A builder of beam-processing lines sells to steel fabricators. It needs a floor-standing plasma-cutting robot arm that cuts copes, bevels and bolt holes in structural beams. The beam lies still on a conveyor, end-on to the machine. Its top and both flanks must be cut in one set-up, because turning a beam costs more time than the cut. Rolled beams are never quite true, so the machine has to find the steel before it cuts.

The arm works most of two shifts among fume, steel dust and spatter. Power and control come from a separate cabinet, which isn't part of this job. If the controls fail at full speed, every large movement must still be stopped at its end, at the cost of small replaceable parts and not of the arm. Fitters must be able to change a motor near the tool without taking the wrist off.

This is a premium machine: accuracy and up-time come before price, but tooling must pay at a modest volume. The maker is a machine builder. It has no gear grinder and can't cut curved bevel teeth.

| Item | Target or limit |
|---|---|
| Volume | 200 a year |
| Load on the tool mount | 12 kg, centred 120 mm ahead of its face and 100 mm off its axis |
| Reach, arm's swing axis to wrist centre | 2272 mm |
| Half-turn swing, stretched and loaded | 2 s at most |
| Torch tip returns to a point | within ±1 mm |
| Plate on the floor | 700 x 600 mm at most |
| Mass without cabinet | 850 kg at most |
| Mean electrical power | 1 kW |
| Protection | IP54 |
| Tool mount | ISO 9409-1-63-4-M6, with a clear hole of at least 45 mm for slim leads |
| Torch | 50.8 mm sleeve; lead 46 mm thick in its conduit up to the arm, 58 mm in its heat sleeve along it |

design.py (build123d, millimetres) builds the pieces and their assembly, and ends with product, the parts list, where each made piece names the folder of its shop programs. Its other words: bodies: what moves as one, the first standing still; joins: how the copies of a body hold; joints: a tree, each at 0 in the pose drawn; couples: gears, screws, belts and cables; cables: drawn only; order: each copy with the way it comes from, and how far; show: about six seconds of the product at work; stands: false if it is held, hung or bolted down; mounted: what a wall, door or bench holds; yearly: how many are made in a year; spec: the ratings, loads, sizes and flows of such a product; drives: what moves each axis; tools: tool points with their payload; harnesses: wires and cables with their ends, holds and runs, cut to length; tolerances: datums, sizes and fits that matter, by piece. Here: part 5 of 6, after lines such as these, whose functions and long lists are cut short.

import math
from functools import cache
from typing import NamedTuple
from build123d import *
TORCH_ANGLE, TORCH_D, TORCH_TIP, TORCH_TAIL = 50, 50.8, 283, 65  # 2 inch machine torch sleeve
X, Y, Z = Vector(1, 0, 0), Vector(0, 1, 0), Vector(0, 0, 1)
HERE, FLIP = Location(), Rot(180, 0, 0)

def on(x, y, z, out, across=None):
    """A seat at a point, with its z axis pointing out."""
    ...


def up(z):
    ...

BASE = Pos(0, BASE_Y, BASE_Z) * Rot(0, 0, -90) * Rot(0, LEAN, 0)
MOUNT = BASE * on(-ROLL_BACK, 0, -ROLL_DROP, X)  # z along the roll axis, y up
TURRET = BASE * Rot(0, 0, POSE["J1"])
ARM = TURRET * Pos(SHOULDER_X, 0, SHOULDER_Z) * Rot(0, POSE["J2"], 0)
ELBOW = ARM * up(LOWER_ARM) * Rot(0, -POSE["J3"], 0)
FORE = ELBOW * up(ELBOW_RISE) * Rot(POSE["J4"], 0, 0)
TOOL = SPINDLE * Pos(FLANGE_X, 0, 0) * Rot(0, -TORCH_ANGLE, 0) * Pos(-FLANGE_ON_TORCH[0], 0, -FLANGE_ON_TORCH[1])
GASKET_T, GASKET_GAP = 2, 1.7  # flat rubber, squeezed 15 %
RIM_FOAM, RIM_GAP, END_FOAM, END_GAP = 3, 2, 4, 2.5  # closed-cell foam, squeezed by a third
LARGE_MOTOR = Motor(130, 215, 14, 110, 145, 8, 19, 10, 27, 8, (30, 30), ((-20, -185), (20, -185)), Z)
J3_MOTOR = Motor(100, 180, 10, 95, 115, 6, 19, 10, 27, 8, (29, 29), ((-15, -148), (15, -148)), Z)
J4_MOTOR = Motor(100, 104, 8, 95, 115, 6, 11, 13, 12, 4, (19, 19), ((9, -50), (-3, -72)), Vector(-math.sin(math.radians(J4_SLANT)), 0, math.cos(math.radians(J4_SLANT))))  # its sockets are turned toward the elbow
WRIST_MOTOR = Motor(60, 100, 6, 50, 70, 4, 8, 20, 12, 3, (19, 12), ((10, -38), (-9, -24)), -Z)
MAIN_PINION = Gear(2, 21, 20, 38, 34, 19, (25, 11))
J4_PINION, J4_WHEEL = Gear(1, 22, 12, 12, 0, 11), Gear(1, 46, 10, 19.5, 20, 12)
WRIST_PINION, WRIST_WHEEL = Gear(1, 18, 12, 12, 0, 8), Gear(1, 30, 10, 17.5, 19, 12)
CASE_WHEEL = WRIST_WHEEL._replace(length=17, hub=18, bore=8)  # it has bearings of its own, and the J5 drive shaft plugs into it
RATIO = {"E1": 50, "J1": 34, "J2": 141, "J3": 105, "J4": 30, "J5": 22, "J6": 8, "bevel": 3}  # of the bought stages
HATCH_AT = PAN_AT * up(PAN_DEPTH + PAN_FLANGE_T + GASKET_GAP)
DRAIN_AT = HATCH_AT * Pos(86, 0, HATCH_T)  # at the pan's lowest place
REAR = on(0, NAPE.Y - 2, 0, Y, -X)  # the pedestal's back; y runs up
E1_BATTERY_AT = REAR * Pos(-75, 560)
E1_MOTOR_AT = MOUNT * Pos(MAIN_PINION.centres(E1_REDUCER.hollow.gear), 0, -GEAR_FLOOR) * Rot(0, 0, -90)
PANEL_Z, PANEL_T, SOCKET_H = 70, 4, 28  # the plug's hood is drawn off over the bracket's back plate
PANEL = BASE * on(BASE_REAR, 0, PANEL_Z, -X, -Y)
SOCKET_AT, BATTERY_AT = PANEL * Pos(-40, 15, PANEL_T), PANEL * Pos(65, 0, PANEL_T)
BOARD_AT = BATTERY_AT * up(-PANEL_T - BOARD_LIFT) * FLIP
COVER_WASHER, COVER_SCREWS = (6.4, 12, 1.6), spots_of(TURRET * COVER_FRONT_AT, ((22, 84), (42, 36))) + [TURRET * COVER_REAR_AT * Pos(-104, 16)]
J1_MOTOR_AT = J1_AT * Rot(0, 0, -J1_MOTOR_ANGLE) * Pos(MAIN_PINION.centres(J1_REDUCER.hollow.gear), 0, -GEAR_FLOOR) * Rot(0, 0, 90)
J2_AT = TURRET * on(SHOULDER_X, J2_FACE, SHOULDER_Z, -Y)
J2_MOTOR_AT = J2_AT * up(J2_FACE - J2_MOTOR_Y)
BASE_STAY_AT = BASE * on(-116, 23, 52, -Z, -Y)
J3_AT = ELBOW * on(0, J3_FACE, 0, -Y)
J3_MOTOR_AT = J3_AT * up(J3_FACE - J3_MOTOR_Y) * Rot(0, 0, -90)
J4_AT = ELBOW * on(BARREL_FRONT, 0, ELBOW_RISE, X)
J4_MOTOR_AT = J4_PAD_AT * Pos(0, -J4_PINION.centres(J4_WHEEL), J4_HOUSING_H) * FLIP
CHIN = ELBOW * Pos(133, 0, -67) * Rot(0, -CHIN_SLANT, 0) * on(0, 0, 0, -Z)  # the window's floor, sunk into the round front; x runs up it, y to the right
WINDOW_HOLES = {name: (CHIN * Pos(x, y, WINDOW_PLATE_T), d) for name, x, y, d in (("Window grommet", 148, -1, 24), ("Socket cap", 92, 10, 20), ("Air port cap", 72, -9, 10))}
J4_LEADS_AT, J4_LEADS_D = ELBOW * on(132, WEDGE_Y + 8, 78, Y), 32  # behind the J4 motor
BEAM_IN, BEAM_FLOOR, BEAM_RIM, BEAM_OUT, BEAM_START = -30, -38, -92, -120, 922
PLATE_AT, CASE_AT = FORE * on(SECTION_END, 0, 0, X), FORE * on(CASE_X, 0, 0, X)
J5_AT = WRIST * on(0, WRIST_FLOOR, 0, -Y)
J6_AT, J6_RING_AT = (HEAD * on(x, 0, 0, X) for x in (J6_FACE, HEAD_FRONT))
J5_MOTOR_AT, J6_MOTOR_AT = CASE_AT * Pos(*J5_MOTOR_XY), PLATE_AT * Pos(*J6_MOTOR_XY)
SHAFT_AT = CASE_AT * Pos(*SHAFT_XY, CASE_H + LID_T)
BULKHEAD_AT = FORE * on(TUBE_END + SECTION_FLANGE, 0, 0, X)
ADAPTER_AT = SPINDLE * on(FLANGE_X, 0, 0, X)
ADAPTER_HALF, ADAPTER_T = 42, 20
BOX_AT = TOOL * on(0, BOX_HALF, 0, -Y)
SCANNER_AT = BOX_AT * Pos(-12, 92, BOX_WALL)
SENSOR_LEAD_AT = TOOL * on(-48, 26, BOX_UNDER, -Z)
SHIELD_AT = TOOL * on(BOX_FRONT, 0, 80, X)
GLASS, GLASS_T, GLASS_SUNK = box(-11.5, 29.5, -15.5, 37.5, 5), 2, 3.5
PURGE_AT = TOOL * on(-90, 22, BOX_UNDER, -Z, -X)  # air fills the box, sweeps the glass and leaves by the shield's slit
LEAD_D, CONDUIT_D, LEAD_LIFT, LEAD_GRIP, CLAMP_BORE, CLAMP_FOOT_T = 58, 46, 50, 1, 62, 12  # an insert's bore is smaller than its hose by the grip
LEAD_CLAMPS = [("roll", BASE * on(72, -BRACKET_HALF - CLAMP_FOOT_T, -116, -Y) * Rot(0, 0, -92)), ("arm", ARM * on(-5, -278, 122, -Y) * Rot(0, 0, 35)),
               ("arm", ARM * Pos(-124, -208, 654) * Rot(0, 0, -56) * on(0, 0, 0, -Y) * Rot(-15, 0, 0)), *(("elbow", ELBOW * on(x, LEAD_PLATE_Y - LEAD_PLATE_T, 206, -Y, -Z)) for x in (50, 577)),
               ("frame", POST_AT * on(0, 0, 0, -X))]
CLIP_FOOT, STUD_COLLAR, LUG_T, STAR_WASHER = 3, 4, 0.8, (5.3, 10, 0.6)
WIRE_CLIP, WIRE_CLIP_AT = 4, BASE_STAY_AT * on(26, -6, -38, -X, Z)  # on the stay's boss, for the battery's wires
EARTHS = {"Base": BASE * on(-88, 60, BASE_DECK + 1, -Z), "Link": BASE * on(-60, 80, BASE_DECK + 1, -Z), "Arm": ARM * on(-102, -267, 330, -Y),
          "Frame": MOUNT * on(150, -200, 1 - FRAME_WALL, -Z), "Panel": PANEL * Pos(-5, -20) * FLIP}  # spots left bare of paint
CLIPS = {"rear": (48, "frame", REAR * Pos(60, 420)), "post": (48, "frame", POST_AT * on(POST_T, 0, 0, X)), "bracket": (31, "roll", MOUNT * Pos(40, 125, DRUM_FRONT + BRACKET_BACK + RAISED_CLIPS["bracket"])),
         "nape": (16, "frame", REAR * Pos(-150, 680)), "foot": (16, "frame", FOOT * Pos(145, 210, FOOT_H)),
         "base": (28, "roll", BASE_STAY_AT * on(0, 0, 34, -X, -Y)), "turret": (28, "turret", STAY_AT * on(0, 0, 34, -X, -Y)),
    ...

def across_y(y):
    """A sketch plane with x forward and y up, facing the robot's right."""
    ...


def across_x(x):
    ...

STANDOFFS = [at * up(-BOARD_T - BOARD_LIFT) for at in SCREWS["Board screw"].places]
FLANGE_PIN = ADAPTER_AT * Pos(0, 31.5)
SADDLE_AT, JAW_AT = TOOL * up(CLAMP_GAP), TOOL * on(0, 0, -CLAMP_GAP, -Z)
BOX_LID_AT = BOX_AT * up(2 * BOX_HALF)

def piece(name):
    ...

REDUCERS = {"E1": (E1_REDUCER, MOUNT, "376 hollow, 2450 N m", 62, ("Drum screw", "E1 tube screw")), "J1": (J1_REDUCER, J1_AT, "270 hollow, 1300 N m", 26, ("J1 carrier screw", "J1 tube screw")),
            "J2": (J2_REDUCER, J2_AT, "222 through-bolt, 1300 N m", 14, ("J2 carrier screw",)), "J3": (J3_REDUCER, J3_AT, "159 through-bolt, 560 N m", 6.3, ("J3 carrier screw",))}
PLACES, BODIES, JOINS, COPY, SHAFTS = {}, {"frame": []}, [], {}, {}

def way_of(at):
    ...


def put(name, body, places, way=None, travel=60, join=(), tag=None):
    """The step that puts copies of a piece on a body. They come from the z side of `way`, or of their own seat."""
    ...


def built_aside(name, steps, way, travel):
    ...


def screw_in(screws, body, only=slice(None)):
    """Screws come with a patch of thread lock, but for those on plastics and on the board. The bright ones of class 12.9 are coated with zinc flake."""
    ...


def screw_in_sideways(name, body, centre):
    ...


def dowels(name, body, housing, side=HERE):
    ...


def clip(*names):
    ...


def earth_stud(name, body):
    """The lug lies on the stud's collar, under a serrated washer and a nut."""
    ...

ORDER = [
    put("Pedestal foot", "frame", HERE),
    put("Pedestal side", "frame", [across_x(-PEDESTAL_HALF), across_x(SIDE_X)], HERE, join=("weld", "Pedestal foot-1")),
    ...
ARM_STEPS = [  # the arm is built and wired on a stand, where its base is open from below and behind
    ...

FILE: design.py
    *built_aside("panel", [put("Connector panel", "roll", PANEL), put("Robot socket", "roll", SOCKET_AT), screw_in("Socket screw", "roll"), *earth_stud("Panel", "roll"),
                           put("Battery box", "roll", BATTERY_AT), screw_in("Battery box screw", "roll"), put("Board spacer", "roll", STANDOFFS),
                           put("Battery board", "roll", BOARD_AT), screw_in("Board screw", "roll")], PANEL, 90), screw_in("Panel screw", "roll"),
    *built_aside("base stay", [put("Clip stay", "roll", BASE_STAY_AT), *clip("base")], BASE_STAY_AT, 80), screw_in("Base stay screw", "roll"),
    put("Forearm rim gasket", "forearm", FORE * across_y(BEAM_RIM), join=("glue", "Motor section-1")),  # both are cut from self-adhesive sheet
    put("Forearm end gasket", "forearm", PLATE_AT * up(-END_FOAM), J5_AT, join=("glue", "Motor plate-1")), put("Forearm cover", "forearm", FORE, J5_AT), screw_in("Forearm cover screw", "forearm"),
]
ORDER += [
    *built_aside("robot arm", ARM_STEPS, BASE, 200), *screw_in_sideways("Base screw", "roll", BASE),
    put("Pan gasket", "roll", HATCH_AT * up(-GASKET_GAP)), put("Pan hatch", "roll", HATCH_AT), screw_in("Hatch screw", "roll"), put("Pan drain", "roll", DRAIN_AT, travel=20, join=("press", "Pan hatch-1")),
    *clip("post", "rear"),
    put("Elbow cover", "elbow", ELBOW, J3_AT * FLIP, 130), screw_in("Elbow cover screw", "elbow") | {"travel": 140},
    put("Turret cover", "turret", TURRET, travel=240),
    *(step for side in (slice(2), slice(2, 3)) for step in (put("Washer M6", "turret", COVER_SCREWS[side]), screw_in("Turret cover screw", "turret", side))),
    put("Flange pin", "tool", FLANGE_PIN * up(-6), join=("press", "Tool flange-1")),
    *built_aside("adapter", [put("Tool adapter", "tool", ADAPTER_AT), put("Centring plug", "tool", ADAPTER_AT, ADAPTER_AT * FLIP, join=("press", "Tool adapter-1")),
                             dowels("box", "tool", "Tool adapter-1"), put("Mouth gasket", "tool", ADAPTER_AT * up(ADAPTER_T - END_FOAM), join=("glue", "Tool adapter-1"))], ADAPTER_AT, 40),
    screw_in("Adapter screw", "tool"),
    *built_aside("sensor box", [
        put("Torch saddle", "tool", SADDLE_AT), dowels("saddle", "tool", "Torch saddle-1"), put("Sensor box", "tool", BOX_AT, SADDLE_AT), screw_in("Saddle screw", "tool"),
        dowels("scanner", "tool", "Sensor box-1", FLIP), put("Laser sensor", "tool", SCANNER_AT, travel=90), screw_in("Scanner screw", "tool"),
        put("Sensor grommet", "tool", SENSOR_LEAD_AT, travel=20, join=("press", "Sensor box-1")), put("Purge fitting", "tool", PURGE_AT, travel=20),
        put("Sensor glass", "tool", SHIELD_AT * up(-GLASS_SUNK), join=("glue", "Sensor box-1")), put("Spatter shield", "tool", SHIELD_AT), screw_in("Shield screw", "tool")], BOX_AT * FLIP, 90),
    screw_in("Box screw", "tool"), put("Box lid", "tool", BOX_LID_AT), screw_in("Lid screw", "tool"), screw_in("Cheek screw", "tool"),
    put("Plasma torch", "tool", TOOL * across_x(0), JAW_AT), put("Torch cap", "tool", JAW_AT, join=("clamp", "Plasma torch-1")), screw_in("Torch clamp screw", "tool"),
    put("Torch retaining cap", "tool", TOOL * across_x(0)), put("Torch shield", "tool", TOOL * across_x(0)),
]
SHAFTS["J5 drive shaft"] = "forearm", SHAFT_AT

if __name__ == "__main__":
    assembly = Compound(children=[
        *[at * piece("Pedestal foot") for at in PLACES["Pedestal foot"]],  # Pedestal foot
        *[at * piece("Pedestal side") for at in PLACES["Pedestal side"]],  # Pedestal side
        *[at * piece("Pedestal front") for at in PLACES["Pedestal front"]],  # Pedestal front
        *[at * piece("Pedestal apron") for at in PLACES["Pedestal apron"]],  # Pedestal apron
        *[at * piece("Pedestal back") for at in PLACES["Pedestal back"]],  # Pedestal back
        *[at * piece("Pedestal top") for at in PLACES["Pedestal top"]],  # Pedestal top
        *[at * piece("Cable post") for at in PLACES["Cable post"]],  # Cable post
        *[at * piece("Large dowel") for at in PLACES["Large dowel"]],  # Large dowel
        *[at * piece("Mount frame") for at in PLACES["Mount frame"]],  # Mount frame
        *[at * piece("Washer M16") for at in PLACES["Washer M16"]],  # Washer M16
        *[at * piece("Screw M16x65, thread lock") for at in PLACES["Screw M16x65, thread lock"]],  # Screw M16x65, thread lock
        *[at * piece("Large eyebolt") for at in PLACES["Large eyebolt"]],  # Large eyebolt
        *[at * piece("E1 battery unit") for at in PLACES["E1 battery unit"]],  # E1 battery unit
        *[at * piece("Screw M4x12") for at in PLACES["Screw M4x12"]],  # Screw M4x12
        *[at * piece("E1 oil seal") for at in PLACES["E1 oil seal"]],  # E1 oil seal
        *[at * piece("Bearing 6822 outer") for at in PLACES["Bearing 6822 outer"]],  # Bearing 6822 outer
        *[at * piece("Bearing 6822 inner") for at in PLACES["Bearing 6822 inner"]],  # Bearing 6822 inner
        *[at * piece("E1 reducer input gear") for at in PLACES["E1 reducer input gear"]],  # E1 reducer input gear
        *[at * piece("E1 reducer case") for at in PLACES["E1 reducer case"]],  # E1 reducer case
        *[at * piece("E1 reducer carrier") for at in PLACES["E1 reducer carrier"]],  # E1 reducer carrier
        *[at * piece("O-ring 312x2") for at in PLACES["O-ring 312x2"]],  # O-ring 312x2
        *[at * piece("Screw M12x70, thread lock") for at in PLACES["Screw M12x70, thread lock"]],  # Screw M12x70, thread lock
        *[at * piece("Screw M6x8, thread lock") for at in PLACES["Screw M6x8, thread lock"]],  # Screw M6x8, thread lock
        *[at * piece("O-ring 117x1.5") for at in PLACES["O-ring 117x1.5"]],  # O-ring 117x1.5
        *[at * piece("E1 cable tube") for at in PLACES["E1 cable tube"]],  # E1 cable tube
        *[at * piece("Screw M4x12, thread lock") for at in PLACES["Screw M4x12, thread lock"]],  # Screw M4x12, thread lock
        *[at * piece("E1 grommet") for at in PLACES["E1 grommet"]],  # E1 grommet
        *[at * piece("Main motor stator") for at in PLACES["Main motor stator"]],  # Main motor stator
        *[at * piece("Main motor rotor") for at in PLACES["Main motor rotor"]],  # Main motor rotor
        *[at * piece("Main pinion") for at in PLACES["Main pinion"]],  # Main pinion
        *[at * piece("Washer M8") for at in PLACES["Washer M8"]],  # Washer M8
        *[at * piece("Screw M8x20, thread lock") for at in PLACES["Screw M8x20, thread lock"]],  # Screw M8x20, thread lock
        *[at * piece("O-ring 111x1.5") for at in PLACES["O-ring 111x1.5"]],  # O-ring 111x1.5
        *[at * piece("Screw M8x25, thread lock") for at in PLACES["Screw M8x25, thread lock"]],  # Screw M8x25, thread lock
        *[at * piece("Lead clamp") for at in PLACES["Lead clamp"]],  # Lead clamp
        *[at * piece("Clamp insert 46") for at in PLACES["Clamp insert 46"]],  # Clamp insert 46
        *[at * piece("Mount drum") for at in PLACES["Mount drum"]],  # Mount drum
        *[at * piece("Screw M16x45, thread lock") for at in PLACES["Screw M16x45, thread lock"]],  # Screw M16x45, thread lock
        *[at * piece("Cable clip 16") for at in PLACES["Cable clip 16"]],  # Cable clip 16
        *[at * piece("Screw M5x12, thread lock") for at in PLACES["Screw M5x12, thread lock"]],  # Screw M5x12, thread lock
        *[at * piece("Earth stud") for at in PLACES["Earth stud"]],  # Earth stud
        *[at * piece("Earth lock washer") for at in PLACES["Earth lock washer"]],  # Earth lock washer
        *[at * piece("Earth nut") for at in PLACES["Earth nut"]],  # Earth nut
        *[at * piece("Bracket back") for at in PLACES["Bracket back"]],  # Bracket back
        *[at * piece("Bracket side") for at in PLACES["Bracket side"]],  # Bracket side
        *[at * piece("Bracket nose") for at in PLACES["Bracket nose"]],  # Bracket nose
        *[at * piece("Bracket top") for at in PLACES["Bracket top"]],  # Bracket top
        *[at * piece("Cable pan") for at in PLACES["Cable pan"]],  # Cable pan
        *[at * piece("Cable pan floor") for at in PLACES["Cable pan floor"]],  # Cable pan floor
        *[at * piece("Clamp foot") for at in PLACES["Clamp foot"]],  # Clamp foot
        *[at * piece("Clip block 20") for at in PLACES["Clip block 20"]],  # Clip block 20
        *[at * piece("Cable clip 31") for at in PLACES["Cable clip 31"]],  # Cable clip 31
        *[at * piece("Screw M5x35, thread lock") for at in PLACES["Screw M5x35, thread lock"]],  # Screw M5x35, thread lock
        *[at * piece("Turret") for at in PLACES["Turret"]],  # Turret
        *[at * piece("J1 oil seal") for at in PLACES["J1 oil seal"]],  # J1 oil seal
        *[at * piece("Bearing 6813 outer") for at in PLACES["Bearing 6813 outer"]],  # Bearing 6813 outer
        *[at * piece("Bearing 6813 inner") for at in PLACES["Bearing 6813 inner"]],  # Bearing 6813 inner
        *[at * piece("J1 reducer input gear") for at in PLACES["J1 reducer input gear"]],  # J1 reducer input gear
        *[at * piece("J1 reducer case") for at in PLACES["J1 reducer case"]],  # J1 reducer case
        *[at * piece("J1 reducer carrier") for at in PLACES["J1 reducer carrier"]],  # J1 reducer carrier
        *[at * piece("O-ring 214x2") for at in PLACES["O-ring 214x2"]],  # O-ring 214x2
        *[at * piece("Screw M10x55, thread lock") for at in PLACES["Screw M10x55, thread lock"]],  # Screw M10x55, thread lock
        *[at * piece("O-ring 72x1.5") for at in PLACES["O-ring 72x1.5"]],  # O-ring 72x1.5
        *[at * piece("J1 cable tube") for at in PLACES["J1 cable tube"]],  # J1 cable tube
        *[at * piece("J1 grommet") for at in PLACES["J1 grommet"]],  # J1 grommet
        *[at * piece("J1 stop pin") for at in PLACES["J1 stop pin"]],  # J1 stop pin
        *[at * piece("Screw M6x20, thread lock") for at in PLACES["Screw M6x20, thread lock"]],  # Screw M6x20, thread lock
        *[at * piece("Base") for at in PLACES["Base"]],  # Base
        *[at * piece("Base plug, thread lock") for at in PLACES["Base plug, thread lock"]],  # Base plug, thread lock
        *[at * piece("J1 anvil") for at in PLACES["J1 anvil"]],  # J1 anvil
        *[at * piece("Screw M10x30, thread lock") for at in PLACES["Screw M10x30, thread lock"]],  # Screw M10x30, thread lock
        *[at * piece("Screw M12x40, thread lock") for at in PLACES["Screw M12x40, thread lock"]],  # Screw M12x40, thread lock
        *[at * piece("Turret cable seal") for at in PLACES["Turret cable seal"]],  # Turret cable seal
        *[at * piece("Clip stay") for at in PLACES["Clip stay"]],  # Clip stay
        *[at * piece("Small eyebolt") for at in PLACES["Small eyebolt"]],  # Small eyebolt
        *[at * piece("J2 stop buffer") for at in PLACES["J2 stop buffer"]],  # J2 stop buffer
        *[at * piece("Screw M6x16, thread lock") for at in PLACES["Screw M6x16, thread lock"]],  # Screw M6x16, thread lock
        *[at * piece("Stop bumper") for at in PLACES["Stop bumper"]],  # Stop bumper
        *[at * piece("J2 reducer case") for at in PLACES["J2 reducer case"]],  # J2 reducer case
        *[at * piece("J2 reducer carrier") for at in PLACES["J2 reducer carrier"]],  # J2 reducer carrier
        *[at * piece("O-ring 187x2") for at in PLACES["O-ring 187x2"]],  # O-ring 187x2
        *[at * piece("O-ring 104x1.5") for at in PLACES["O-ring 104x1.5"]],  # O-ring 104x1.5
        *[at * piece("Lower arm") for at in PLACES["Lower arm"]],  # Lower arm
        *[at * piece("Screw M12x80, thread lock") for at in PLACES["Screw M12x80, thread lock"]],  # Screw M12x80, thread lock
        *[at * piece("J2 reducer input gear") for at in PLACES["J2 reducer input gear"]],  # J2 reducer input gear
        *[at * piece("Screw M8x50, thread lock") for at in PLACES["Screw M8x50, thread lock"]],  # Screw M8x50, thread lock
        *[at * piece("Elbow housing") for at in PLACES["Elbow housing"]],  # Elbow housing
        *[at * piece("J3 stop buffer") for at in PLACES["J3 stop buffer"]],  # J3 stop buffer
        *[at * piece("J3 reducer case") for at in PLACES["J3 reducer case"]],  # J3 reducer case
        *[at * piece("J3 reducer carrier") for at in PLACES["J3 reducer carrier"]],  # J3 reducer carrier
        *[at * piece("O-ring 130x2") for at in PLACES["O-ring 130x2"]],  # O-ring 130x2
        *[at * piece("Screw M6x30, thread lock") for at in PLACES["Screw M6x30, thread lock"]],  # Screw M6x30, thread lock
        *[at * piece("O-ring 92x1.5") for at in PLACES["O-ring 92x1.5"]],  # O-ring 92x1.5
        *[at * piece("J4 hypoid pinion") for at in PLACES["J4 hypoid pinion"]],  # J4 hypoid pinion
        *[at * piece("Bearing 7301 outer") for at in PLACES["Bearing 7301 outer"]],  # Bearing 7301 outer
        *[at * piece("Bearing 7301 inner") for at in PLACES["Bearing 7301 inner"]],  # Bearing 7301 inner
        *[at * piece("Short spacer") for at in PLACES["Short spacer"]],  # Short spacer
        *[at * piece("Short outer spacer") for at in PLACES["Short outer spacer"]],  # Short outer spacer
        *[at * piece("Key 4x8") for at in PLACES["Key 4x8"]],  # Key 4x8
        *[at * piece("Shim 7301") for at in PLACES["Shim 7301"]],  # Shim 7301
        *[at * piece("J4 retainer") for at in PLACES["J4 retainer"]],  # J4 retainer
        *[at * piece("J4 wheel") for at in PLACES["J4 wheel"]],  # J4 wheel
        *[at * piece("Pinion nut, thread lock") for at in PLACES["Pinion nut, thread lock"]],  # Pinion nut, thread lock
        *[at * piece("Dowel") for at in PLACES["Dowel"]],  # Dowel
        *[at * piece("J4 drive housing") for at in PLACES["J4 drive housing"]],  # J4 drive housing
        *[at * piece("Port plug, thread lock") for at in PLACES["Port plug, thread lock"]],  # Port plug, thread lock
        *[at * piece("J4 motor stator") for at in PLACES["J4 motor stator"]],  # J4 motor stator
        *[at * piece("J4 motor rotor") for at in PLACES["J4 motor rotor"]],  # J4 motor rotor
        *[at * piece("J4 motor pinion") for at in PLACES["J4 motor pinion"]],  # J4 motor pinion
        *[at * piece("Washer M4") for at in PLACES["Washer M4"]],  # Washer M4
        *[at * piece("O-ring 96x1.5") for at in PLACES["O-ring 96x1.5"]],  # O-ring 96x1.5
        *[at * piece("Screw M6x50, thread lock") for at in PLACES["Screw M6x50, thread lock"]],  # Screw M6x50, thread lock
        *[at * piece("J3 motor stator") for at in PLACES["J3 motor stator"]],  # J3 motor stator
        *[at * piece("J3 motor rotor") for at in PLACES["J3 motor rotor"]],  # J3 motor rotor
        *[at * piece("J3 reducer input gear") for at in PLACES["J3 reducer input gear"]],  # J3 reducer input gear
        *[at * piece("Clamp insert 58") for at in PLACES["Clamp insert 58"]],  # Clamp insert 58
        *[at * piece("Forearm tube") for at in PLACES["Forearm tube"]],  # Forearm tube
        *[at * piece("Motor section") for at in PLACES["Motor section"]],  # Motor section
        *[at * piece("Forearm cable seal") for at in PLACES["Forearm cable seal"]],  # Forearm cable seal
        *[at * piece("Blanking plug 57") for at in PLACES["Blanking plug 57"]],  # Blanking plug 57

        *[at * piece("Blanking plug 12") for at in PLACES["Blanking plug 12"]],  # Blanking plug 12
        *[at * piece("J4 wear sleeve") for at in PLACES["J4 wear sleeve"]],  # J4 wear sleeve
        *[at * piece("Centring ring") for at in PLACES["Centring ring"]],  # Centring ring
        *[at * piece("J4 seal ring") for at in PLACES["J4 seal ring"]],  # J4 seal ring
        *[at * piece("J4 oil seal") for at in PLACES["J4 oil seal"]],  # J4 oil seal
        *[at * piece("J4 bearing outer") for at in PLACES["J4 bearing outer"]],  # J4 bearing outer
        *[at * piece("J4 bearing inner") for at in PLACES["J4 bearing inner"]],  # J4 bearing inner
        *[at * piece("J4 gear shim") for at in PLACES["J4 gear shim"]],  # J4 gear shim
        *[at * piece("J4 hypoid ring gear") for at in PLACES["J4 hypoid ring gear"]],  # J4 hypoid ring gear
        *[at * piece("Guide pipe") for at in PLACES["Guide pipe"]],  # Guide pipe
        *[at * piece("Screw M5x50, thread lock") for at in PLACES["Screw M5x50, thread lock"]],  # Screw M5x50, thread lock
        *[at * piece("Screw M5x40, thread lock") for at in PLACES["Screw M5x40, thread lock"]],  # Screw M5x40, thread lock
        *[at * piece("O-ring 141x1.5") for at in PLACES["O-ring 141x1.5"]],  # O-ring 141x1.5
        *[at * piece("Rear cover") for at in PLACES["Rear cover"]],  # Rear cover
        *[at * piece("Pipe oil seal") for at in PLACES["Pipe oil seal"]],  # Pipe oil seal
        *[at * piece("Pipe grommet") for at in PLACES["Pipe grommet"]],  # Pipe grommet
        *[at * piece("Wrist housing") for at in PLACES["Wrist housing"]],  # Wrist housing
        *[at * piece("Wrist oil seal") for at in PLACES["Wrist oil seal"]],  # Wrist oil seal
        *[at * piece("J5 bearing outer") for at in PLACES["J5 bearing outer"]],  # J5 bearing outer
        *[at * piece("J5 bearing inner") for at in PLACES["J5 bearing inner"]],  # J5 bearing inner
        *[at * piece("Screw M4x16, thread lock") for at in PLACES["Screw M4x16, thread lock"]],  # Screw M4x16, thread lock
        *[at * piece("Wrist head") for at in PLACES["Wrist head"]],  # Wrist head
        *[at * piece("J5 wear sleeve") for at in PLACES["J5 wear sleeve"]],  # J5 wear sleeve
        *[at * piece("J6 bevel ring gear") for at in PLACES["J6 bevel ring gear"]],  # J6 bevel ring gear
        *[at * piece("Shim J6 bevel") for at in PLACES["Shim J6 bevel"]],  # Shim J6 bevel
        *[at * piece("Bearing RA7008 outer") for at in PLACES["Bearing RA7008 outer"]],  # Bearing RA7008 outer
        *[at * piece("Bearing RA7008 inner") for at in PLACES["Bearing RA7008 inner"]],  # Bearing RA7008 inner
        *[at * piece("Tool flange") for at in PLACES["Tool flange"]],  # Tool flange
        *[at * piece("Screw M4x25, thread lock") for at in PLACES["Screw M4x25, thread lock"]],  # Screw M4x25, thread lock
        *[at * piece("O-ring 87x1.5") for at in PLACES["O-ring 87x1.5"]],  # O-ring 87x1.5
        *[at * piece("J6 seal ring") for at in PLACES["J6 seal ring"]],  # J6 seal ring
        *[at * piece("Screw M3x12, thread lock") for at in PLACES["Screw M3x12, thread lock"]],  # Screw M3x12, thread lock
        *[at * piece("J6 oil seal") for at in PLACES["J6 oil seal"]],  # J6 oil seal
        *[at * piece("J6 bevel pinion") for at in PLACES["J6 bevel pinion"]],  # J6 bevel pinion
        *[at * piece("Bearing 7001 outer") for at in PLACES["Bearing 7001 outer"]],  # Bearing 7001 outer
        *[at * piece("Bearing 7001 inner") for at in PLACES["Bearing 7001 inner"]],  # Bearing 7001 inner
        *[at * piece("Cross spacer") for at in PLACES["Cross spacer"]],  # Cross spacer
        *[at * piece("Cross outer spacer") for at in PLACES["Cross outer spacer"]],  # Cross outer spacer
        *[at * piece("Shim J6 hypoid") for at in PLACES["Shim J6 hypoid"]],  # Shim J6 hypoid
        *[at * piece("Key 4x20") for at in PLACES["Key 4x20"]],  # Key 4x20
        *[at * piece("Shim 7001") for at in PLACES["Shim 7001"]],  # Shim 7001
        *[at * piece("J5 gear shim") for at in PLACES["J5 gear shim"]],  # J5 gear shim
        *[at * piece("J5 hypoid ring gear") for at in PLACES["J5 hypoid ring gear"]],  # J5 hypoid ring gear
        *[at * piece("Screw M4x30, thread lock") for at in PLACES["Screw M4x30, thread lock"]],  # Screw M4x30, thread lock
        *[at * piece("J5 hypoid pinion") for at in PLACES["J5 hypoid pinion"]],  # J5 hypoid pinion
        *[at * piece("Bearing 7201 outer") for at in PLACES["Bearing 7201 outer"]],  # Bearing 7201 outer
        *[at * piece("Bearing 7201 inner") for at in PLACES["Bearing 7201 inner"]],  # Bearing 7201 inner
        *[at * piece("Long spacer") for at in PLACES["Long spacer"]],  # Long spacer
        *[at * piece("Long outer spacer") for at in PLACES["Long outer spacer"]],  # Long outer spacer
        *[at * piece("Shim 7201") for at in PLACES["Shim 7201"]],  # Shim 7201
        *[at * piece("J6 hypoid pinion") for at in PLACES["J6 hypoid pinion"]],  # J6 hypoid pinion
        *[at * piece("Wrist retainer") for at in PLACES["Wrist retainer"]],  # Wrist retainer
        *[at * piece("Wrist wheel") for at in PLACES["Wrist wheel"]],  # Wrist wheel
        *[at * piece("J6 hypoid ring gear") for at in PLACES["J6 hypoid ring gear"]],  # J6 hypoid ring gear
        *[at * piece("Wrist cover") for at in PLACES["Wrist cover"]],  # Wrist cover
        *[at * piece("Motor plate") for at in PLACES["Motor plate"]],  # Motor plate
        *[at * piece("Shaft tube") for at in PLACES["Shaft tube"]],  # Shaft tube
        *[at * piece("Bearing 6901 outer") for at in PLACES["Bearing 6901 outer"]],  # Bearing 6901 outer
        *[at * piece("Bearing 6901 inner") for at in PLACES["Bearing 6901 inner"]],  # Bearing 6901 inner
        *[at * piece("J5 drive shaft") for at in PLACES["J5 drive shaft"]],  # J5 drive shaft
        *[at * piece("Key 2x8") for at in PLACES["Key 2x8"]],  # Key 2x8
        *[at * piece("Wrist pinion") for at in PLACES["Wrist pinion"]],  # Wrist pinion
        *[at * piece("Washer M3") for at in PLACES["Washer M3"]],  # Washer M3
        *[at * piece("Screw M3x10, thread lock") for at in PLACES["Screw M3x10, thread lock"]],  # Screw M3x10, thread lock
        *[at * piece("Wrist motor stator") for at in PLACES["Wrist motor stator"]],  # Wrist motor stator
        *[at * piece("Wrist motor rotor") for at in PLACES["Wrist motor rotor"]],  # Wrist motor rotor
        *[at * piece("O-ring 51x1.5") for at in PLACES["O-ring 51x1.5"]],  # O-ring 51x1.5
        *[at * piece("J5 gear lid") for at in PLACES["J5 gear lid"]],  # J5 gear lid
        *[at * piece("J5 case wheel") for at in PLACES["J5 case wheel"]],  # J5 case wheel
        *[at * piece("Bearing 6802 outer") for at in PLACES["Bearing 6802 outer"]],  # Bearing 6802 outer
        *[at * piece("Bearing 6802 inner") for at in PLACES["Bearing 6802 inner"]],  # Bearing 6802 inner
        *[at * piece("J5 gear case") for at in PLACES["J5 gear case"]],  # J5 gear case
        *[at * piece("Screw M4x50, thread lock") for at in PLACES["Screw M4x50, thread lock"]],  # Screw M4x50, thread lock
        *[at * piece("Gear case shim") for at in PLACES["Gear case shim"]],  # Gear case shim
        *[at * piece("Screw M5x20, thread lock") for at in PLACES["Screw M5x20, thread lock"]],  # Screw M5x20, thread lock
        *[at * piece("Lead plate") for at in PLACES["Lead plate"]],  # Lead plate
        *[at * piece("Screw M8x30, thread lock") for at in PLACES["Screw M8x30, thread lock"]],  # Screw M8x30, thread lock
        *[at * piece("Lock nut M8") for at in PLACES["Lock nut M8"]],  # Lock nut M8
        *[at * piece("Window plate") for at in PLACES["Window plate"]],  # Window plate
        *[at * piece("J4 lead grommet") for at in PLACES["J4 lead grommet"]],  # J4 lead grommet
        *[at * piece("Window grommet") for at in PLACES["Window grommet"]],  # Window grommet
        *[at * piece("Socket cap") for at in PLACES["Socket cap"]],  # Socket cap
        *[at * piece("Air port cap") for at in PLACES["Air port cap"]],  # Air port cap
        *[at * piece("Cable clip 11") for at in PLACES["Cable clip 11"]],  # Cable clip 11
        *[at * piece("Cable clip 24") for at in PLACES["Cable clip 24"]],  # Cable clip 24
        *[at * piece("Screw M5x8, thread lock") for at in PLACES["Screw M5x8, thread lock"]],  # Screw M5x8, thread lock
        *[at * piece("Cable clip 18") for at in PLACES["Cable clip 18"]],  # Cable clip 18
        *[at * piece("Clip block 30") for at in PLACES["Clip block 30"]],  # Clip block 30
        *[at * piece("Screw M5x45, thread lock") for at in PLACES["Screw M5x45, thread lock"]],  # Screw M5x45, thread lock
        *[at * piece("Cable clip 28") for at in PLACES["Cable clip 28"]],  # Cable clip 28
        *[at * piece("Adhesive clip") for at in PLACES["Adhesive clip"]],  # Adhesive clip
        *[at * piece("Panel gasket") for at in PLACES["Panel gasket"]],  # Panel gasket
        *[at * piece("Connector panel") for at in PLACES["Connector panel"]],  # Connector panel
        *[at * piece("Robot socket") for at in PLACES["Robot socket"]],  # Robot socket
        *[at * piece("Screw M4x8, thread lock") for at in PLACES["Screw M4x8, thread lock"]],  # Screw M4x8, thread lock
        *[at * piece("Battery box") for at in PLACES["Battery box"]],  # Battery box
        *[at * piece("Screw M3x6") for at in PLACES["Screw M3x6"]],  # Screw M3x6
        *[at * piece("Board spacer") for at in PLACES["Board spacer"]],  # Board spacer
        *[at * piece("Battery board") for at in PLACES["Battery board"]],  # Battery board
        *[at * piece("Screw M5x16, thread lock") for at in PLACES["Screw M5x16, thread lock"]],  # Screw M5x16, thread lock
        *[at * piece("Forearm rim gasket") for at in PLACES["Forearm rim gasket"]],  # Forearm rim gasket
        *[at * piece("Forearm end gasket") for at in PLACES["Forearm end gasket"]],  # Forearm end gasket
        *[at * piece("Forearm cover") for at in PLACES["Forearm cover"]],  # Forearm cover
        *[at * piece("Pan gasket") for at in PLACES["Pan gasket"]],  # Pan gasket
        *[at * piece("Pan hatch") for at in PLACES["Pan hatch"]],  # Pan hatch
        *[at * piece("Pan grommet") for at in PLACES["Pan grommet"]],  # Pan grommet
        *[at * piece("Pan drain") for at in PLACES["Pan drain"]],  # Pan drain
        *[at * piece("Cable clip 48") for at in PLACES["Cable clip 48"]],  # Cable clip 48
        *[at * piece("Elbow cover") for at in PLACES["Elbow cover"]],  # Elbow cover
        *[at * piece("Screw M5x12") for at in PLACES["Screw M5x12"]],  # Screw M5x12
        *[at * piece("Turret cover") for at in PLACES["Turret cover"]],  # Turret cover
        *[at * piece("Washer M6") for at in PLACES["Washer M6"]],  # Washer M6
        *[at * piece("Screw M6x16") for at in PLACES["Screw M6x16"]],  # Screw M6x16
        *[at * piece("Flange pin") for at in PLACES["Flange pin"]],  # Flange pin
        *[at * piece("Tool adapter") for at in PLACES["Tool adapter"]],  # Tool adapter
        *[at * piece("Centring plug") for at in PLACES["Centring plug"]],  # Centring plug
        *[at * piece("Mouth gasket") for at in PLACES["Mouth gasket"]],  # Mouth gasket
        *[at * piece("Torch saddle") for at in PLACES["Torch saddle"]],  # Torch saddle
        *[at * piece("Sensor box") for at in PLACES["Sensor box"]],  # Sensor box
        *[at * piece("Laser sensor") for at in PLACES["Laser sensor"]],  # Laser sensor
        *[at * piece("Sensor grommet") for at in PLACES["Sensor grommet"]],  # Sensor grommet
        *[at * piece("Purge fitting") for at in PLACES["Purge fitting"]],  # Purge fitting
        *[at * piece("Sensor glass") for at in PLACES["Sensor glass"]],  # Sensor glass
        *[at * piece("Spatter shield") for at in PLACES["Spatter shield"]],  # Spatter shield
        *[at * piece("Screw M3x8, thread lock") for at in PLACES["Screw M3x8, thread lock"]],  # Screw M3x8, thread lock
        *[at * piece("Box lid") for at in PLACES["Box lid"]],  # Box lid
        *[at * piece("Plasma torch") for at in PLACES["Plasma torch"]],  # Plasma torch
        *[at * piece("Torch cap") for at in PLACES["Torch cap"]],  # Torch cap
        *[at * piece("Torch retaining cap") for at in PLACES["Torch retaining cap"]],  # Torch retaining cap
        *[at * piece("Torch shield") for at in PLACES["Torch shield"]],  # Torch shield
    ])

# ---------------------------------------------------------------- joints, gearing and drives
AXES = {  # on, moves, seat, rated and peak N m, degrees a second
    "E1": ("frame", "roll", MOUNT * up(50), 2400, 6100, 90), "J1": ("roll", "turret", BASE * up(190), 1300, 3060, 210),
    "J2": ("turret", "arm", J2_AT * FLIP, 1300, 3060, 210), "J3": ("arm", "elbow", J3_AT, 560, 1400, 265),
    "J4": ("elbow", "forearm", J4_AT * up(-10), 75, 200, 420), "J5": ("forearm", "head", J5_AT * up(7) * FLIP, 34, 95, 450), "J6": ("head", "tool", J6_AT * up(-4), 22, 60, 720)}


def hinge(name, parent, child, at):
    return {"name": name, "type": "hinge", "on": parent, "moves": child, "at": at.position, "axis": way_of(at)}


def bought_stage(follows, drive, ratio, *between):
    return {"follows": follows, "drive": drive, "ratio": ratio, "between": [f"{name}-1" for name in between], "unit": True}


def spur_stage(follows, drive, pinion, wheel, *between):
    sense = round(Plane(SHAFTS[follows][1]).z_dir.dot(Plane(SHAFTS[drive][1]).z_dir))
    return {"follows": follows, "drive": drive, "ratio": -sense * wheel.teeth / pinion.teeth, "between": [COPY[tag] for tag in between]}


# Turning J5 also turns the J6 cross shaft against the head, and the controller makes up for it; each couple here follows one joint only
COUPLES = [
    *(stage for axis in ("E1", "J1") for stage in (
        bought_stage(f"{axis} centre gear", axis, RATIO[axis], f"{axis} reducer input gear", f"{axis} reducer carrier"),
        spur_stage(f"{axis} rotor", f"{axis} centre gear", MAIN_PINION, REDUCERS[axis][0].hollow.gear, f"{axis} motor pinion", f"{axis} reducer input gear"))),
    *(bought_stage(f"{axis} rotor", axis, -RATIO[axis], f"{axis} reducer input gear", f"{axis} reducer carrier") for axis in ("J2", "J3")),
    *(bought_stage(f"{axis} pinion shaft", axis, RATIO[axis], f"{axis} hypoid pinion", f"{axis} hypoid ring gear") for axis in ("J4", "J5")),
    bought_stage("J6 cross shaft", "J6", RATIO["bevel"], "J6 bevel pinion", "J6 bevel ring gear"),
    bought_stage("J6 pinion shaft", "J6 cross shaft", RATIO["J6"], "J6 hypoid pinion", "J6 hypoid ring gear"),
    spur_stage("J4 rotor", "J4 pinion shaft", J4_PINION, J4_WHEEL, "J4 motor pinion", "J4 pinion shaft wheel"),
    spur_stage("J5 drive shaft", "J5 pinion shaft", WRIST_PINION, WRIST_WHEEL, "J5 shaft pinion", "J5 pinion shaft wheel"),
    spur_stage("J5 rotor", "J5 drive shaft", WRIST_PINION, CASE_WHEEL, "J5 motor pinion", "J5 case wheel"),
    spur_stage("J6 rotor", "J6 pinion shaft", WRIST_PINION, WRIST_WHEEL, "J6 motor pinion", "J6 pinion shaft wheel"),
]


# ---------------------------------------------------------------- wiring
def point(frame, x, y, z):
    return [round(v, 1) for v in (frame * Pos(x, y, z)).position]


def points(frame, *spots):
    return [point(frame, *spot) for spot in spots]


WIRED = {  # motor, seat, power plug, encoder plug, mm2, amps, brake amps; M23 and M-coded M12 power plugs are rated 630 V and have a leading earth contact
    "E1": (LARGE_MOTOR, E1_MOTOR_AT, "M23 6", "M12 8", 2.5, 10, 0.9), "J1": (LARGE_MOTOR, J1_MOTOR_AT, "M23 6", "M12 8", 2.5, 10, 0.9),
    "J2": (LARGE_MOTOR, J2_MOTOR_AT, "M23 6", "M12 8", 2.5, 10, 0.9), "J3": (J3_MOTOR, J3_MOTOR_AT, "M23 6", "M12 8", 1.5, 7, 0.6),
    "J4": (J4_MOTOR, J4_MOTOR_AT, "M12 power 6", "M12 8", 0.5, 3, 0.4), "J5": (WRIST_MOTOR, J5_MOTOR_AT, "M12 power 6", "push-pull 8", 0.34, 2, 0.3),
    "J6": (WRIST_MOTOR, J6_MOTOR_AT, "M12 power 6", "push-pull 8", 0.34, 2, 0.3)}
POWER_PINS = {"M23 6": (1, 2, 6, 3, 4, 5), "M12 power 6": (1, 2, 3, 6, 4, 5)}  # U, V, W, earth, brake: the earth contact is the third of an M23 5 + PE, and the last of an M12 to IEC 61076-2-111
ARM_AXES = list(WIRED)[1:]
TURRET_AXES, OUTER_AXES = ARM_AXES[:2], ARM_AXES[2:]
SERVO_CABLE_D = {2.5: 10.4, 1.5: 8.8, 0.5: 7, 0.34: 6.5}  # by the phases' mm2
# Net, pin, core, amps; pins 5 and 6 take the battery. On 0.5 mm2 the farthest encoder loses 0.1 V, and 0.014 V for each further metre to the cabinet
ENCODER = [("5V", 1, "red 0.5 mm2", 0.2), ("0V", 2, "black 0.5 mm2", 0.2), ("SD+", 3, "white 0.14 mm2", 0.02), ("SD-", 4, "blue 0.14 mm2", 0.02), ("SCREEN", 8, "drain", 0)]
# The robot socket: 1-9 are the 40 A contacts, 10-24 the 16 A module, 25-36 the brakes' module, 37-66 the screened module, 67 and 68 the frame's leading earth contacts
FIRST_SPLICE = 69  # from here on the numbers are splices in the boot behind it, where the battery's wires join the encoder cables
CONTACTS = [f"{axis}_{net}" for nets in ("UVW", ["PE"], ["BK+", "BK-"], [core[0] for core in ENCODER]) for axis in ARM_AXES for net in nets]


def motor_plugs(axis):
    motor, at, *plugs = WIRED[axis][:4]
    mouths = [at * on(x, (motor.side + high) / 2, z, motor.out) for (x, z), high in zip(motor.mouths, motor.sockets)]
    return {f"{axis} {kind}": {"on": COPY[f"{axis} stator"], "by": plug, "at": mouth.position, "out": way_of(mouth), "row": Plane(mouth).x_dir, "keyed": "by the length of its branch"}
            for kind, plug, mouth in zip(("power", "encoder"), plugs, mouths)}


def power_cores(axis):
    """Pin, net, colour, mm2 and amps for each core at a motor's power plug."""
    plug, _, area, amps, brake = WIRED[axis][2:]
    cores = (("U", "black", area, amps), ("V", "brown", area, amps), ("W", "grey", area, amps), ("PE", "green-yellow", area, 0), ("BK+", "red", 0.34, brake), ("BK-", "blue", 0.34, brake))
    return [(pin, f"{axis}_{net}", *core) for pin, (net, *core) in zip(POWER_PINS[plug], cores)]


def contact(net):
    return CONTACTS.index(net) + 1


def power_wires(axis):
    """Single fine-stranded cores, which bear J1's twist; they never leave base and turret."""
    return [[net, f"socket.{contact(net)}", f"{axis} power.{pin}", f"{area} mm2 {colour} PTFE flex 600 V", amps] for pin, net, colour, area, amps in power_cores(axis)]


def servo_cable(axis, source, to=None):
    """Phases, earth and the brake's pair under one screen and a PUR jacket: from the source's contacts to the motor, or contact for contact to another end. The screen lies on the plugs' shells."""
    phases = WIRED[axis][4]
    return {"kind": f"4x{phases} + 2x0.34 screened robot cable 600 V", "d": SERVO_CABLE_D[phases], "from": source, "to": to or f"{axis} power",
            "cores": [[net, str(k), str(k if to else pin), f"{colour} {area} mm2", amps]
                      for pin, net, colour, area, amps in power_cores(axis) for k in [contact(net) if axis in ARM_AXES else pin]]}


def battery_pair(axis):
    """Net, the board's pin, the encoder's pin and the colour."""
    k = ARM_AXES.index(axis) + 1
    return [(f"BAT{k}", 2 * k - 1, 5, "orange"), ("GND", 2 * k, 6, "grey")]


def encoder_cable(axis, source, first, to=None):
    battery = [[net, str(FIRST_SPLICE + k - 1), str(pin), f"{colour} 0.14 mm2", 0.001] for net, k, pin, colour in battery_pair(axis)] if source == "socket" else []
    return {"kind": f"2x0.5 + {2 + len(battery)}x0.14 screened twisted pair robot cable", "d": 5.8 if battery else 5.2, "from": source, "to": to or f"{axis} encoder",
            "cores": [[f"{axis}_{net}", str(k), str(k if to else pin), colour, amps] for k, (net, pin, colour, amps) in enumerate(ENCODER, first)] + battery}


def hold(name):
    """The clip is screwed on over the harness."""
    d, _, at = CLIPS[name]
    return {"by": COPY[f"clip {name}"], "at": point(at, 0, 0, d / 2 + CLIP_FOOT), "along": Plane(at).y_dir, "after": "@base stay" if name == "base" else COPY[f"clip {name}"]}


def earth_lug(name, way):
    at, stud = EARTHS[name] * up(STUD_COLLAR), COPY[f"{name} earth"]
    return {"on": stud, "by": "ring M5", "at": at.position, "out": way, "row": way_of(at), "after": stud}


def sleeved(*via):
    return {"via": list(via), "cover": "sleeve"}


HARNESSES = [
    {"name": "Arm", "after": "@lead plate",
     "ends": {"socket": {"on": "Robot socket-1", "by": "mould", "at": point(SOCKET_AT, 0, 0, -14), "out": way_of(PANEL * FLIP),
                         "after": "Robot socket-1", "fitted_in_place": True},  # its crimped contacts are pushed in before the panel goes on
              "board": {"board": "Battery board-1", "ref": "J2", "after": "@panel"}, "bond": earth_lug("Panel", Plane(BASE).y_dir),
              "earth": earth_lug("Base", -Plane(BASE).x_dir), "link": earth_lug("Link", -Plane(BASE).x_dir), "arm earth": earth_lug("Arm", -Plane(ARM).z_dir)}
     | {name: end for axis in ARM_AXES for name, end in motor_plugs(axis).items()},
     "holds": {name: hold(name) for name in ("base", "turret", "hip", "low", "high", "outer", "chin", "tail", "fore")}
     | {"bulkhead": {"by": "Forearm cable seal-1", "at": point(BULKHEAD_AT, 0, 0, -4), "along": way_of(BULKHEAD_AT)},
        "window": {"by": "Window grommet-1", "at": point(WINDOW_HOLES["Window grommet"][0], 0, 0, -1), "along": way_of(CHIN), "after": "Window grommet-1"},
        "boss": {"by": "Adhesive clip-1", "at": point(WIRE_CLIP_AT, 0, 0, WIRE_CLIP), "along": Plane(WIRE_CLIP_AT).y_dir, "after": "@panel"}},
     "runs": [
         ["socket", 122, point(BASE, -136, 40, 66), "base"], ["socket", 100, "boss", 125, *points(BASE, (-80, -10, 88), (-82, -42, 80)), "board"], ["link", 150, "base"],
         ["socket", 150, point(BASE, -145, 85, 80), "earth"], ["socket", 115, *points(BASE, (-162, 55, 74), (-180, 62, 54)), "bond"],
         sleeved("base", 770, *points(BASE, (-120, 40, -95), (-58, 20, -162), (4, 0, -95), (0, 0, 40), (0, 0, 160), (0, 0, 270)), "turret"),
         sleeved("turret", 86, "J1 power"), ["turret", 111, "J1 encoder"],
         sleeved("turret", 290, *points(TURRET, (-2, -12, 420), (20, -5, 505), (52, 40, 510)), "J2 power"),
         ["turret", 360, *points(TURRET, (0, -22, 420), (30, -20, 512), (90, 40, 510)), "J2 encoder"],
         {"via": ["turret", 390, *points(TURRET, (-20, -18, 398), (-68, -54, 406), (-112, -95, 335), (-104, -132, 258)), "hip"], "cover": "red sleeve"},
         {"via": ["hip", 655, *points(TURRET, (30, -210, 235), (72, -292, 290), (20, -315, 385)), "low"], "cover": "red sleeve"},
         sleeved("low", 450, point(ARM, -72, -282, 470), "high"), ["low", 92, "arm earth"],
         sleeved("high", 550, *points(ELBOW, (122, -322, -66), (210, -338, -34), (290, -280, -4), (314, -188, 32)), "chin"),  # it bows outward: with the arm stretched, all its length is needed
         {"via": ["low", 418, point(ARM, -78, -310, 450), "outer", 700, point(ARM, -84, -292, 790), *points(ELBOW, (-80, -190, 60), (-90, -70, 140), (-30, -8, 205)), "tail"],
          "cover": "red conduit 17"},  # a loose silicone sleeve
         sleeved("chin", 195, *points(ELBOW, (306, -44, 72), (300, -6, 44), (272, 4, 24)), "window"),
         *(["window", length, *points(ELBOW, (186, -14, 68), (135, -8, z + 20), (72, 20, z)), f"J3 {plug}"] for plug, length, z in (("power", 245, 12), ("encoder", 300, -12))),
         *(["window", length, *points(ELBOW, (186, -12, 80), (138, 8, 80)), point(J4_LEADS_AT, aside, 0, 0), f"J4 {plug}"] for plug, length, aside in (("power", 210, 3), ("encoder", 230, -3))),
         sleeved("tail", 815, *points(FORE, (300, 0, 0), (780, 0, 0)), "bulkhead"),
         ["bulkhead", 148, point(FORE, 905, -35, 15), "J5 power"], ["bulkhead", 178, point(FORE, 925, -52, 22), "J5 encoder"],
         ["bulkhead", 218, point(FORE, 960, -32, 26), "fore"], ["fore", 71, "J6 power"], ["fore", 102, "J6 encoder"]],
     "wires": [[net, f"board.{k}", f"socket.{FIRST_SPLICE + k - 1}", f"AWG26 {colour} PTFE flex", 0.001] for axis in ARM_AXES for net, k, _, colour in battery_pair(axis)]
     + [wire for axis in TURRET_AXES for wire in power_wires(axis)]
     + [["PE", "socket.67", "earth.1", "2.5 mm2 green-yellow"], ["PE", "socket.68", "bond.1", "2.5 mm2 green-yellow"], ["PE", "link.1", "arm earth.1", "2.5 mm2 green-yellow PTFE flex"]],
     "cables": [servo_cable(axis, "socket") for axis in OUTER_AXES] + [encoder_cable(axis, "socket", contact(f"{axis}_5V")) for axis in ARM_AXES]},
    {"name": "Connection", "after": "@bracket",  # from the cabinet in a conduit, then through the positioner beside the torch lead; it is threaded with its cabinet end first
     "ends": {"cabinet": {"by": "open", "at": point(REAR, 60, 30, 300), "out": way_of(REAR * FLIP)},
              "plug": {"on": "Robot socket-1", "by": "heavy-duty 79", "amps": 40, "at": point(SOCKET_AT, 0, 0, SOCKET_H), "out": way_of(PANEL), "row": Plane(PANEL).x_dir,
                       "exit": way_of(BASE * FLIP), "after": "@robot arm"}},
     "holds": {name: hold(name) for name in ("rear", "post", "bracket")},
     "runs": [{"via": ["cabinet", 560, point(REAR, 60, 110, 95), "rear", 1355, *points(REAR, (50, 700, 120), (-10, 1030, 350), (-38, 1340, 380)), "post"], "cover": "conduit 36"},
              sleeved("post", 925, *points(MOUNT, (28, 2, -200), (26, 2, -50), (26, 2, 90), (33, 50, 178)), "bracket", 89, "plug")],
     "wires": [["PE", "cabinet.67", "plug.67", "4 mm2 green-yellow flex"]],
     "cables": [cable for axis in ARM_AXES for cable in (servo_cable(axis, "cabinet", "plug"), encoder_cable(axis, "cabinet", contact(f"{axis}_5V"), "plug"))]},
    {"name": "Battery", "after": "Battery board-1",
     "ends": {"cells": {"on": "Battery box-1", "by": "lead", "at": point(BATTERY_AT, -28.5, -8, -36), "out": -Plane(PANEL).x_dir, "row": way_of(PANEL)}, "board": {"board": "Battery board-1", "ref": "J1"}},
     "runs": [{"via": ["cells", 115, *points(PANEL, (18, -14, -55), (42, -20, -82)), "board"], "cover": "twisted"}],
     "wires": [["+6V", "cells.1", "board.1", "AWG24 red", 0.01], ["GND", "cells.2", "board.2", "AWG24 black", 0.01]]},
    {"name": "Positioner", "after": "Mount drum-1",
     "ends": {"cabinet": {"by": "open", "at": point(REAR, -150, 12, 260), "out": way_of(REAR * FLIP)}, "earth": earth_lug("Frame", -Plane(MOUNT).y_dir),
              "cells": {"on": "E1 battery unit-1", "by": "lead", "at": point(E1_BATTERY_AT, -33, 15, 12), "out": -Plane(REAR).x_dir, "row": Z}} | motor_plugs("E1"),
     "holds": {name: hold(name) for name in ("nape", "foot")},
     "runs": [sleeved("cabinet", 845, point(REAR, -150, 90, 70), "nape", 345, point(REAR, -148, 860, 62), "foot"), ["cells", 130, "nape"], ["foot", 220, point(MOUNT, 150, -270, -90), "earth"],
              *(["foot", length, *points(MOUNT, (150, -225, -135), (185, -110, z)), f"E1 {plug}"] for plug, length, z in (("power", 415, -122), ("encoder", 350, -160)))],
     "wires": [["PE", "cabinet.12", "earth.1", "2.5 mm2 green-yellow"]],
     "cables": [servo_cable("E1", "cabinet"), encoder_cable("E1", "cabinet", 7),
                {"kind": "2x0.14 screened twisted pair cable", "d": 3.6, "from": "cells", "to": "E1 encoder", "cores": [["E1_BAT", "1", "5", "orange", 0.001], ["E1_GND", "2", "6", "grey", 0.001]]}]},
    {"name": "Sensor",  # the torch's lead brings it from the cabinet, outside the earthed braid, and it leaves the sleeve at the torch's tail; its own screen lies on the plug's shell and is earthed in the cabinet
     "ends": {"sensor": {"on": "Laser sensor-1", "by": "M8 4", "at": point(SENSOR_LEAD_AT, 0, 0, -26), "out": way_of(SENSOR_LEAD_AT)},
              "torch": {"on": "Plasma torch-1", "by": "lead", "at": point(TOOL, 1 - TORCH_TAIL, 8, -24.2), "out": way_of(TOOL * Rot(0, 140, 0))}},
     "runs": [["sensor", 175, *points(TOOL, (-38, 42, 0), (-16, 46, -44), (-28, 24, -60)), "torch"]],
     "cables": [{"kind": "4x0.14 screened twisted pair robot cable", "d": 4.5, "from": "sensor", "to": "torch",
                 "cores": [[net, str(pin), str(pin), colour, 0.2] for pin, (net, colour) in enumerate((("+24V", "brown"), ("A", "white"), ("0V", "blue"), ("B", "black")), 1)]}]},
    {"name": "Purge air",  # from the air port in the torch's tail, under the sleeve
     "ends": {"box": {"on": "Purge fitting-1", "by": "fitting", "at": point(PURGE_AT, 15, 0, 8), "out": Plane(PURGE_AT).x_dir},
              "torch": {"on": "Plasma torch-1", "by": "fitting", "at": point(TOOL, -TORCH_TAIL, -8, -12), "out": -Plane(TOOL).x_dir}},
     "runs": [["box", 135, *points(TOOL, (-138, 8, 9), (-110, -7, -11)), "torch"]], "cables": [{"kind": "PU hose 6x4", "d": 6, "from": "box", "to": "torch"}]}]


def draped(d, finish, stations):
    """A length of the torch lead through stations (body, point), each heading from the one before to the next."""
    spots = [Vector(*at) for _, at in stations]
    ways = [(spots[min(k + 1, len(spots) - 1)] - spots[k]).normalized() if k == 0 else (spots[k] - spots[k - 1]).normalized() if k == len(spots) - 1
            else ((spots[k + 1] - spots[k]) / (spots[k + 1] - spots[k]).length ** 2 + (spots[k] - spots[k - 1]) / (spots[k] - spots[k - 1]).length ** 2).normalized() for k in range(len(spots))]
    return {"d": d, "finish": finish, "through": [[body, at, way] for (body, at), way in zip(stations, ways)]}


def through_clamp(number, way=1):
    body, at = LEAD_CLAMPS[number - 1]
    return [(body, point(at, 0, y * way, LEAD_LIFT)) for y in (-22, 22)]


def along(body, frame, *spots):
    return [(body, point(frame, *spot)) for spot in spots]


TORCH_LEAD = [
    draped(CONDUIT_D, "#34373a plastic", along("frame", REAR, (140, 24, 520), (130, 220, 310), (110, 800, 410), (55, 1295, 420)) + through_clamp(6, -1)
           + along("frame", MOUNT, (-26, 8, -280), (-15, 10, -80), (-16, 8, -30)) + along("roll", MOUNT, (-18, 2, 70), (-18, 2, 112))
           + along("roll", BASE, (-268, -42, -85), (-256, -102, 22), (-200, -190, 5), (-150, -220, -62), (-50, -212, -108)) + through_clamp(1) + along("roll", BASE, (135, -201, -118))),
    draped(LEAD_D, "#a5422f rubber", along("roll", BASE, (125, -200, -118), (255, -235, -112), (375, -255, -62), (432, -266, 48), (398, -302, 180))
           + along("turret", TURRET, (300, -330, 298)) + along("arm", ARM, (48, -345, -100), (48, -345, 10)) + through_clamp(2) + along("arm", ARM, (-78, -346, 258), (-150, -304, 450))
           + through_clamp(3) + along("arm", ARM, (-112, -218, 835)) + along("elbow", ELBOW, (-72, -198, 85)) + through_clamp(4) + along("elbow", ELBOW, (330, -180, 218)) + through_clamp(5)
           + along("elbow", ELBOW, (700, -175, 105), (835, -161, -63), (969, -153, -214), (1110, -121, -244), (1247, -79, -186), (1345, -44, -82))
           + along("tool", TOOL, (-245, -14, -28), (-150, 0, -2), (-TORCH_TAIL, 0, 0)))]
